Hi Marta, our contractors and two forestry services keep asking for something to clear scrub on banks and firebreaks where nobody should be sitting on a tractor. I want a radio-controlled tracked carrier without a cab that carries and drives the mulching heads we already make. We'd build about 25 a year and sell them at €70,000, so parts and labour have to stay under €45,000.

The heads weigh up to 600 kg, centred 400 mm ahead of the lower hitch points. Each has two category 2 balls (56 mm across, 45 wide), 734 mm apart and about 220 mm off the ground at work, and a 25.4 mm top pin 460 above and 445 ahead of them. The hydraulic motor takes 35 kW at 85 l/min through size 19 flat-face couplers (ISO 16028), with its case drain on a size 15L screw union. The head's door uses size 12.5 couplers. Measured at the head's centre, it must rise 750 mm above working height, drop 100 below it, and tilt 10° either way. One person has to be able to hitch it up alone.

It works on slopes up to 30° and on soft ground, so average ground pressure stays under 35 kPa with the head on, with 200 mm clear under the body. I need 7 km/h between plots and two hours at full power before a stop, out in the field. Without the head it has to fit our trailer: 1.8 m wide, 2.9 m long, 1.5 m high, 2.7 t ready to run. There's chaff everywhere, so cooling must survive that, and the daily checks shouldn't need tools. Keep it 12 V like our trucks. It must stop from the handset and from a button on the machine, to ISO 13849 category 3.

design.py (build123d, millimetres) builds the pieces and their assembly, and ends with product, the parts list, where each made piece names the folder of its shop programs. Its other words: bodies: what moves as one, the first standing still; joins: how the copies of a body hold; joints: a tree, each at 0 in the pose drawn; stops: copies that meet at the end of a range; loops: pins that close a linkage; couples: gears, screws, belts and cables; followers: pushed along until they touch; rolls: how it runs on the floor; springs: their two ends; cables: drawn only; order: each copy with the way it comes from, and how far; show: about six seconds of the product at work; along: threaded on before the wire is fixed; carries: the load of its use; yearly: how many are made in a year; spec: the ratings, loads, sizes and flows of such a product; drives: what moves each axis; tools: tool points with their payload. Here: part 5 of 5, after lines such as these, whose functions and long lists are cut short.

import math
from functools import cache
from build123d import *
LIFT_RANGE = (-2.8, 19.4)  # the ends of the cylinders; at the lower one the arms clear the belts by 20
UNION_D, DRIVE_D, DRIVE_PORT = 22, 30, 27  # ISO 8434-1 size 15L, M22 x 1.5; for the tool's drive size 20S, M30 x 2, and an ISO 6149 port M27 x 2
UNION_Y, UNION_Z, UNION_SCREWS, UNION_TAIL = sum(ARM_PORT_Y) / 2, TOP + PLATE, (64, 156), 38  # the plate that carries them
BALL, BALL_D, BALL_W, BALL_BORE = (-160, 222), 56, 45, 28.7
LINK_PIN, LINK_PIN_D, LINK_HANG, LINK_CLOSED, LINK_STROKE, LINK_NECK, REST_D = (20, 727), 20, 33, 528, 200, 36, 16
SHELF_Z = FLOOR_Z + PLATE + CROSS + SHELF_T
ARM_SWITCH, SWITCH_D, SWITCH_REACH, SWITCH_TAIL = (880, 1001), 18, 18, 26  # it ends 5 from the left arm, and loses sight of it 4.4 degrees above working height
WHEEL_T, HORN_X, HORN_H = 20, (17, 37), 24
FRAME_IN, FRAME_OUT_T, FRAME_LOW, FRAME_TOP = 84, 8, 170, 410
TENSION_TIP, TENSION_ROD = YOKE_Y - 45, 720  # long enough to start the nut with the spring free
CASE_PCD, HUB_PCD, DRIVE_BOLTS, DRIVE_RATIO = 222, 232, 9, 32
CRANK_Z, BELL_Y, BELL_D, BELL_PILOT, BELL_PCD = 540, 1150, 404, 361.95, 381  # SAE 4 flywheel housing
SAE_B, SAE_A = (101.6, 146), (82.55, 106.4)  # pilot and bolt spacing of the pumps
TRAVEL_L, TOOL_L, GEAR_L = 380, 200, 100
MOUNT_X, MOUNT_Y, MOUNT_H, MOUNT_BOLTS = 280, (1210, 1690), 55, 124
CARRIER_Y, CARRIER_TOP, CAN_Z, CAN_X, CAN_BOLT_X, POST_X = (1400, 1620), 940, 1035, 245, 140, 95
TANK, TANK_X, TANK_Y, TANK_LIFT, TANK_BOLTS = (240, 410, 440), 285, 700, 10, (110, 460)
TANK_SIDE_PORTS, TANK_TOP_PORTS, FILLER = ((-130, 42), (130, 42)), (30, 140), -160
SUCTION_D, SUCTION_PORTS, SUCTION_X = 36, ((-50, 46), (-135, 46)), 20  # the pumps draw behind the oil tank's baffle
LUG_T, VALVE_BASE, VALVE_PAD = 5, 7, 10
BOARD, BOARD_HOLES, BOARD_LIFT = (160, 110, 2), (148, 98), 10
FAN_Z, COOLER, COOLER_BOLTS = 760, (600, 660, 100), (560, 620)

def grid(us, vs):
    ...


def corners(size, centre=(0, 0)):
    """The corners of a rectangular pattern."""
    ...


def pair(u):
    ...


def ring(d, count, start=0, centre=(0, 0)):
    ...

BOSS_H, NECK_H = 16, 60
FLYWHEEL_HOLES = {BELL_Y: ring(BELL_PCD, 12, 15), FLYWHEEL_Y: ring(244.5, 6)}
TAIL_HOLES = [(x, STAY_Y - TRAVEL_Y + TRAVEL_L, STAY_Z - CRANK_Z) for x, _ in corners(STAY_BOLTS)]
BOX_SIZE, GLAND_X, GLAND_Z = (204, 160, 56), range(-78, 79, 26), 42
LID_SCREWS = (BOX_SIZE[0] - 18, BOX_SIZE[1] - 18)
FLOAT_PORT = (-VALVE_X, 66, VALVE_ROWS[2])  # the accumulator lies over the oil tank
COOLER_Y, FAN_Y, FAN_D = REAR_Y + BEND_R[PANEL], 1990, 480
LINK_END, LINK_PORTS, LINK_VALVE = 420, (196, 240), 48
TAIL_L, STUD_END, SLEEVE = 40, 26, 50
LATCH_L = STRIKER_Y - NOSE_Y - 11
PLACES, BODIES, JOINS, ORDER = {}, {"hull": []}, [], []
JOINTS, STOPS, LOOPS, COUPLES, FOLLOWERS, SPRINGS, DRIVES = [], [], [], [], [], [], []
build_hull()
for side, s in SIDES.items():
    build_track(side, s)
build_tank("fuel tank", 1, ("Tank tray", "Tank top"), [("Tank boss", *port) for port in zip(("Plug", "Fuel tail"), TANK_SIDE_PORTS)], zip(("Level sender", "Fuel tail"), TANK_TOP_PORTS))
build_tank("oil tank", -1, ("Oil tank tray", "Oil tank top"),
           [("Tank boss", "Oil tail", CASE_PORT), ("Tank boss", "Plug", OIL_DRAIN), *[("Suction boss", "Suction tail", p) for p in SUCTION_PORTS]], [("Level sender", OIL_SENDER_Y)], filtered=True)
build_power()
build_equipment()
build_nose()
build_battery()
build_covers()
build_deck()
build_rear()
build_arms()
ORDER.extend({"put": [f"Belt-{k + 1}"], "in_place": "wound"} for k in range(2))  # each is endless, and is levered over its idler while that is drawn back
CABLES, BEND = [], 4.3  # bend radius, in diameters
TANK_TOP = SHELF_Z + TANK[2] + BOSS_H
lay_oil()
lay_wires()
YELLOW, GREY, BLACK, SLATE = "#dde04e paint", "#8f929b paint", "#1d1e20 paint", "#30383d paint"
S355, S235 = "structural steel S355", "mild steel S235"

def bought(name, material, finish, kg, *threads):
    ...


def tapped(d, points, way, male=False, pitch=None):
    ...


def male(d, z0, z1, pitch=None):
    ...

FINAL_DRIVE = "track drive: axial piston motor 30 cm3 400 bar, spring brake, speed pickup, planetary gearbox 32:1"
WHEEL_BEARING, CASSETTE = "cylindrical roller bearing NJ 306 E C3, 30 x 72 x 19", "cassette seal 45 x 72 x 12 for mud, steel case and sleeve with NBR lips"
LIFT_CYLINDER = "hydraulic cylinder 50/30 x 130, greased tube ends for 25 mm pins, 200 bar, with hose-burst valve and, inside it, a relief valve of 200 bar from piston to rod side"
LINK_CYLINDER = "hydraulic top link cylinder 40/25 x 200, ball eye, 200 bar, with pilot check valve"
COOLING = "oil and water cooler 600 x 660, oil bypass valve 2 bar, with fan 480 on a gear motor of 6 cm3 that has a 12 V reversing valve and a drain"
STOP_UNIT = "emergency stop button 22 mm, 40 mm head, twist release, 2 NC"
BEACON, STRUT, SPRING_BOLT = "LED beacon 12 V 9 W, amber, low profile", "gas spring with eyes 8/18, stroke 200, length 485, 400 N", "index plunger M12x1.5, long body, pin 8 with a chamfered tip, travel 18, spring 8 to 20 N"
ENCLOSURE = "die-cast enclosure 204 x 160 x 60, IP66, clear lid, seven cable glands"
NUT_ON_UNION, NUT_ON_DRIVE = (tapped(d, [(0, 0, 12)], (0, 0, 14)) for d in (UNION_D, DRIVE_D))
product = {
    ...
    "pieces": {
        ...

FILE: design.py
        "Motor case": bought(FINAL_DRIVE, "cast iron", BLACK, 20, tapped(12, [(*p, -FRAME_IN) for p in ring(CASE_PCD, DRIVE_BOLTS, 90)], (0, 0, 24))),
        "Drive hub": bought(FINAL_DRIVE, "cast iron", BLACK, 17, tapped(12, [(*p, -WHEEL_T / 2) for p in ring(HUB_PCD, DRIVE_BOLTS, 90)], (0, 0, -24))),
        "Motor rotor": bought(FINAL_DRIVE, "steel", "steel", 4),
        "Planet set": bought(FINAL_DRIVE, "steel", "steel", 5),
        "Drive brake": bought(FINAL_DRIVE, "steel", "blackened steel", 1.5),
        "Hub bearing": bought(FINAL_DRIVE, "steel", "steel", 1.7),
        "Face seal": bought(FINAL_DRIVE, "steel", "blackened steel", 0.6),
        "Bearing inner ring": bought(WHEEL_BEARING, "bearing steel 100Cr6", "steel", 0.11),
        "Bearing outer ring": bought(WHEEL_BEARING, "bearing steel 100Cr6", "steel", 0.26),
        "Engine": bought("diesel engine 2.2 l, four cylinders, turbo, 55 kW at 2500 rpm, SAE 4 housing, 12 V starter and alternator 90 A", "cast iron", "#50555a paint", 235,
                         tapped(10, [(u, y, CRANK_Z + v) for y, holes in FLYWHEEL_HOLES.items() for u, v in holes], (0, 25, 0)),
                         tapped(10, [(*p, CARRIER_TOP) for p in grid(pair(POST_X), CARRIER_Y)], (0, 0, -35))),
        "Coupling": bought("flywheel flange coupling, 400 N m, splined hub of 15 teeth", "steel", "blackened steel", 3.5),
        "Engine mount": bought("flanged rubber engine mount M12, 1.5 kN", "steel", "black", 0.7, tapped(12, [(0, 0, MOUNT_H)], (0, 0, -25))),
        "Travel pump": bought("tandem closed-loop piston pump 2 x 31 cm3 with charge pump 16 cm3 and its filter, 400 bar, SAE B, shaft and through drive of 15 teeth, 12 V control", "cast iron", "#35506e paint", 48, tapped(12, [(x, -TRAVEL_L, 0) for x in pair(SAE_B[1] / 2)], (0, 25, 0))),
        "Tool pump": bought("closed-loop piston pump 38 cm3 with flushing valve, 380 bar, SAE B, shaft of 15 teeth, 12 V control", "cast iron", "#35506e paint", 26, tapped(10, [(x, -TOOL_L, 0) for x in pair(SAE_A[1] / 2)], (0, 25, 0)),
                            tapped(12, TAIL_HOLES, (0, 0, 24))),
        "Gear pump": bought("gear pump 11 cm3, 200 bar, SAE A", "aluminium", "aluminium", 3),
        "Silencer": bought("exhaust silencer with oxidation catalyst and band clamp", "stainless steel 304", "stainless steel", 11),
        "Air cleaner": bought("dry air cleaner, 4 m3/min", "PP", "black plastic", 2.5),
        "Precleaner": bought("air pre-cleaner cap for 60 mm tube, with band clamp", "PP", "black plastic", 0.25),
        "Cooler": bought(COOLING, "aluminium", "#2a2b2d paint", 38, tapped(10, [(x, COOLER_Y, z) for x, z in corners(COOLER_BOLTS)], (0, -22, 0))),
        "Chaff screen": bought("framed chaff screen 646 x 590, stainless gauze of 2 mm mesh", "aluminium", "black paint", 1.3),
        "Header tank": bought("coolant header tank 1 l, with pressure cap 1 bar", "aluminium", "aluminium", 0.6),
        "Fan": bought(COOLING, "PA6-GF30", "black plastic", 1.8),
        "Valve block": bought("hydraulic valve block, four 12 V spools of 1.5 A, relief 200 bar, priority flow to the fan, brake release, load-holding valve for the lift, whose spool opens the rod side to the tank in neutral, normally closed float valve of 1.2 A",
                              "steel", "zinc steel", 17, tapped(18, [FLOAT_PORT], (17, 0, 0))),
        "Accumulator": bought("diaphragm accumulator 0.75 l, 250 bar, filled to 80 bar", "steel", BLACK, 3.6, male(18, 0, -14)),
        "Return filter": bought("in-tank return filter 10 micron, 80 l/min, with bypass valve, O-ring and down pipe", "aluminium", "aluminium", 1.4),
        "Level sender": bought("tank level sender 400 mm, 12 V", "aluminium", "aluminium", 0.2, male(UNION_D, 0, -14)),
        "Plug": bought("screw plug M22x1.5", "steel", "zinc steel", 0.08, male(UNION_D, 0, -14)),
        "Filler cap": bought("clamp-on filler cap for 60 mm neck, with NBR gasket, vented through a roll-over valve that opens at 0.1 bar and under vacuum", "PA6", "black plastic", 0.1),
        "Battery": bought("lead starter battery 12 V 90 Ah", "PP", "black plastic", 22),
        "Isolator": bought("battery isolator switch 12 V 250 A", "PA6", "red plastic", 0.3, male(22, 0, 18)),
        "Controller": bought("mobile machine controller 12 V, CAN, 16 valve outputs of 2.5 A, IP67", "aluminium", "aluminium", 1.3),
        "Receiver": bought("radio receiver 2.4 GHz, 12 V, CAN, two stop contacts and a reset output, IP67", "PA6", "orange plastic", 0.7),
        "Safety relay": bought("safety relay 12 V, two channels with cross-fault test, force-guided contacts 2 x 16 A in series, monitored reset, ISO 13849 category 3, IP67", "PA6", "yellow plastic", 0.5),
        "Engine relays": bought("sealed relay and fuse box 12 V: starter 40 A, glow plugs 70 A, engine controller 30 A", "PA6", "black plastic", 0.35),
        "Tilt sensor": bought("two-axis tilt sensor, CAN, 12 V", "aluminium", "aluminium", 0.15),
        "Arm switch": bought("inductive proximity switch M18x1, short body, flush, range 8, normally open, 12 V, IP67, with lock nut", "stainless steel 304", "stainless steel", 0.06, male(SWITCH_D, 0, -SWITCH_REACH, 1)),
        "Aerial": bought("puck aerial 2.4 GHz", "ABS", "black plastic", 0.06, male(12, 0, -20)),
        "Control box": bought(ENCLOSURE, "aluminium", "light grey paint", 1.1, tapped(4, [(*p, LUG_T + BOARD_LIFT) for p in corners(BOARD_HOLES)], (0, 0, -BOARD_LIFT)),
                              tapped(4, [(*p, BOX_SIZE[2]) for p in corners(LID_SCREWS)], (0, 0, -14))),
        "Box lid": bought(ENCLOSURE, "PC", "clear", 0.16),
        "Stop button": bought(STOP_UNIT, "pa6", "black plastic", 0.014, male(22, -0.5, -13)),
        "Stop nut": bought(STOP_UNIT, "pa6", "grey plastic", 0.004, tapped(22, [(0, 0, -2)], (0, 0, -6))),
        "Stop head": bought(STOP_UNIT, "pa6", "red plastic", 0.014),
        "Stop contacts": bought(STOP_UNIT, "pa6", "grey plastic", 0.028),
        "Panel nut": bought("bulkhead lock nut M22x1.5", "steel", "zinc steel", 0.015, tapped(22, [(0, 0, 0)], (0, 0, 6))),
        "Beacon base": bought(BEACON, "PA6", "black plastic", 0.2, male(12, 0, -20)),
        "Beacon lens": bought(BEACON, "PC", "#f08030 plastic", 0.1),
        "Lift barrel": bought(LIFT_CYLINDER, "steel", BLACK, 7.6),
        "Lift rod": bought(LIFT_CYLINDER, "steel, hard chromed", "chrome", 2.6),
        "Link barrel": bought(LINK_CYLINDER, "steel", BLACK, 4.6, tapped(14, [(-LINK_VALVE, 0, z) for z in LINK_PORTS], (12, 0, 0))),
        "Link rod": bought(LINK_CYLINDER, "steel, hard chromed", "chrome", 1.5),
        "Link eye": bought(LINK_CYLINDER, "steel", "blackened steel", 0.7),
        "Link pin": bought("shoulder screw 20 x 90, M16, ISO 7379, 12.9", "alloy steel 12.9", "blackened steel", 0.32, male(16, 0, -22, 2)),
        "Hitch ball": bought("lower link ball, category 2, 56 x 45, bore 28.7", "steel", "zinc steel", 0.45),
        "Union": bought("hydraulic bulkhead union M22x1.5, 15L, 400 bar", "steel", "zinc steel", 0.14, male(UNION_D, 0, -UNION_TAIL), male(UNION_D, 10, STUD_END)),
        "Oil tail": bought("adjustable elbow hose tail M22x1.5 to 19", "steel", "zinc steel", 0.12, male(UNION_D, 0, -14)),
        "Suction tail": bought("hose tail M36x2 to 32, bore 28, with strainer 125 micron", "steel", "zinc steel", 0.3, male(SUCTION_D, 0, -14)),
        "Fuel tail": bought("hose tail M22x1.5 to 10", "steel", "zinc steel", 0.07, male(UNION_D, 0, -14)),
        "Hose elbow": bought("crimp hose end 90 deg, long, swivel nut M22x1.5", "steel", "zinc steel", 0.25, NUT_ON_UNION),
        "Loop end": bought("crimp hose end 55 deg, swivel nut M22x1.5", "steel", "zinc steel", 0.18, NUT_ON_UNION),
        "Drain cap": bought("blanking cap M22x1.5", "steel", "zinc steel", 0.07, NUT_ON_UNION),
        "Link fitting": bought("crimp hose end, straight, M14x1.5", "steel", "zinc steel", 0.1, male(14, 0, -11)),
        "Coupler": bought("flat-face coupler plug ISO 16028 size 12.5, stud M22x1.5 with O-ring, 250 bar", "steel", "zinc steel", 0.25, male(UNION_D, 0, -14)),
        "Drive coupler": bought("flat-face coupler plug ISO 16028 size 19, 100 l/min, stud M27x2 with O-ring, 400 bar", "steel", "zinc steel", 0.42, male(DRIVE_PORT, 0, -14)),
        "Door hose end": bought("crimp hose end 22.5 deg, swivel nut M22x1.5", "steel", "zinc steel", 0.17, NUT_ON_UNION),
        "Drive hose end": bought("crimp hose end DN19, 22.5 deg, swivel nut M30x2, 420 bar", "steel", "zinc steel", 0.38, NUT_ON_DRIVE),
        "Drive elbow": bought("crimp hose end DN19, 90 deg, swivel nut M30x2, 420 bar", "steel", "zinc steel", 0.45, NUT_ON_DRIVE),
        "Drive union": bought("hydraulic bulkhead union M30x2, 20S, 420 bar", "steel", "zinc steel", 0.3, male(DRIVE_D, 0, -UNION_TAIL), male(DRIVE_D, 10, STUD_END)),
        "Drive union nut": bought("bulkhead lock nut M30x2", "steel", "zinc steel", 0.05, tapped(DRIVE_D, [(0, 0, 0)], (0, 0, 9))),
        "Strut rod": bought(STRUT, "steel C35", "chrome", 0.115),
        "Strut tube": bought(STRUT, "mild steel S235", "black paint", 0.158),
        "Latch body": bought(SPRING_BOLT, "steel", "zinc steel", 0.05, male(12, 0, -LATCH_L, 1.5)),
        "Latch nut": {"bought": "ISO4035 M12x1.5", "finish": "zinc steel"},
        "Latch bolt": bought(SPRING_BOLT, "steel", "zinc steel", 0.08),
        "Shoulder screw": bought("shoulder screw 8 x 12, M6, ISO 7379, 12.9", "alloy steel 12.9", "blackened steel", 0.012, male(6, 0, -11)),
        "Thumb screw": bought("star knob screw M6 x 12 with a locking patch, knob 32", "steel", "black plastic", 0.015, male(6, 0, -12)),
        "Weld stud": bought("weld stud M6 x 12, ISO 13918 PT, steel 4.8", S235, "copper plated steel", 0.002, male(6, 2, 12)),
        "Grease nipple": bought("grease nipple M8x1, DIN 71412 A, straight", "zinc steel", "zinc steel", 0.004, male(8, 0, -5.5, 1)),
        "Catch pin": bought("slotted spring pin ISO 8752 12 x 40, heavy duty", "spring steel", "blackened steel", 0.022),
        "Stay pin": bought("slotted spring pin ISO 8752 6 x 40, heavy duty", "spring steel", "blackened steel", 0.006),
        "Tension rod": {"bought": f"ROD M24x{TENSION_ROD}", "finish": "zinc steel"},
        # Bolts of M12 and over are class 10.9, the rest 8.8; all threads without a nylon insert, jam nut or oil seal are set with medium threadlocker
        **{name: {"bought": {"Bolt": "ISO4017", "Screw": "ISO7380", "Nut": "ISO4032", "Lock": "ISO7040"}[name.split()[0]] + name[name.rindex(" "):], "finish": "zinc steel"}
           for name in PLACES if name.split()[0] in ("Bolt", "Screw", "Nut", "Lock")},
    },
    "bodies": BODIES,
    "joins": JOINS,  # MAG fillets, corner seams and plug welds; the hatch's studs are welded by capacitor discharge
    "joints": JOINTS,
    "stops": STOPS,
    "loops": LOOPS,
    "couples": COUPLES,
    "followers": FOLLOWERS,
    "springs": SPRINGS,
    "drives": DRIVES,
    "rolls": {"along": [0, -1, 0], "wheels": [["left sprocket", "Sprocket-1"], ["right sprocket", "Sprocket-2"]]},  # it rolls on the belts that they drive
    "carries": [{"on": ["Hook core-1", "Hook core-2"], "newtons": 5900}],
    "tools": [{"on": "Lower beam-1", "at": [0, BALL[0] - 400, 350], "payload_kg": 600}],  # the tool hangs in both hooks and on the top link
    # Supply: battery 12 V 90 Ah and alternator 90 A, through a 300 A fuse on the post and the isolator; 50 mm2 to the starter, and back from the engine block to the earth stud and the battery.
    # Engine relays, from the starter stud: starter solenoid 40 A, glow plugs 70 A, engine controller 30 A. The engine controller switches them on a start command over CAN, while its run signal is on.
    # Stop board, 12 V 15 A from the starter stud through a 20 A fuse, and back by 4 mm2 to the earth stud: a 5 A rail that stays on (controller logic, receiver, safety relay, tilt and level sensors, arm switch,
    #   speed pickups, beacon 0.75 A), and a 10 A rail behind the safety relay (valve outputs of the controller, run signal of the engine controller).
    #   Each of the relay's two tested channels runs through one contact of the stop button and one of the receiver; opening either centres the pumps, sets the brakes and stops the engine,
    #   and the rail stays off until the operator presses reset at the transmitter.
    # Controller: three 4-core cables to the pump servos (left track, right track, tool; 1.2 A a coil), four to the spools (lift, top link, tool door, brakes; 1.5 A a coil, one cylinder at a time),
    #   one to the float valve (1.2 A), one to the fan's reversing valve (1.5 A), one to each speed pickup, level sender, the tilt sensor, the arm switch and the beacon; CAN to the receiver and the engine passes through the control box.
    # Oil: tool drive 95 l/min in DN19 (5.6 m/s); two DN16 lines (78 l/min, 6.5 m/s), a drain and a brake line to each track motor; two lines to each lift cylinder and to the top link.
    #   All case drains meet in the travel pump's case and go straight to the tank; the gear pump's 27.5 l/min return through cooler and filter.
    "cables": CABLES,
    "order": ORDER,
    "show": [{"move": {"roll": 900, "lift": 4, "fan": 720}, "seconds": 1.5},
             {"move": {"lift": LIFT_RANGE[1], "top link": 45, "tool pitch": LINK_STROKE, "fan": 1440}, "seconds": 2},
             {"move": {"lift": LIFT_RANGE[0], "tool pitch": 0, "roll": 1500, "fan": 2160}, "seconds": 1.5},
             {"move": {"lift": 0, "top link": 0, "roll": 0, "fan": 2880}, "seconds": 2}],
    "spec": {"grams": 2200000,
             "size": [1604, 2575, None], "volts": 12,
             "flows": [{"of": "diesel", "bar": 0.1, "bore": 8, "in": [TANK_X, TANK_Y + TANK_TOP_PORTS[1], TANK_TOP + TAIL_L - 3],
                        "out": [TANK_X - TANK[0] / 2 - BOSS_H - TAIL_L + 3, TANK_Y + TANK_SIDE_PORTS[1][0], SHELF_Z + TANK_SIDE_PORTS[1][1]]}]},
}
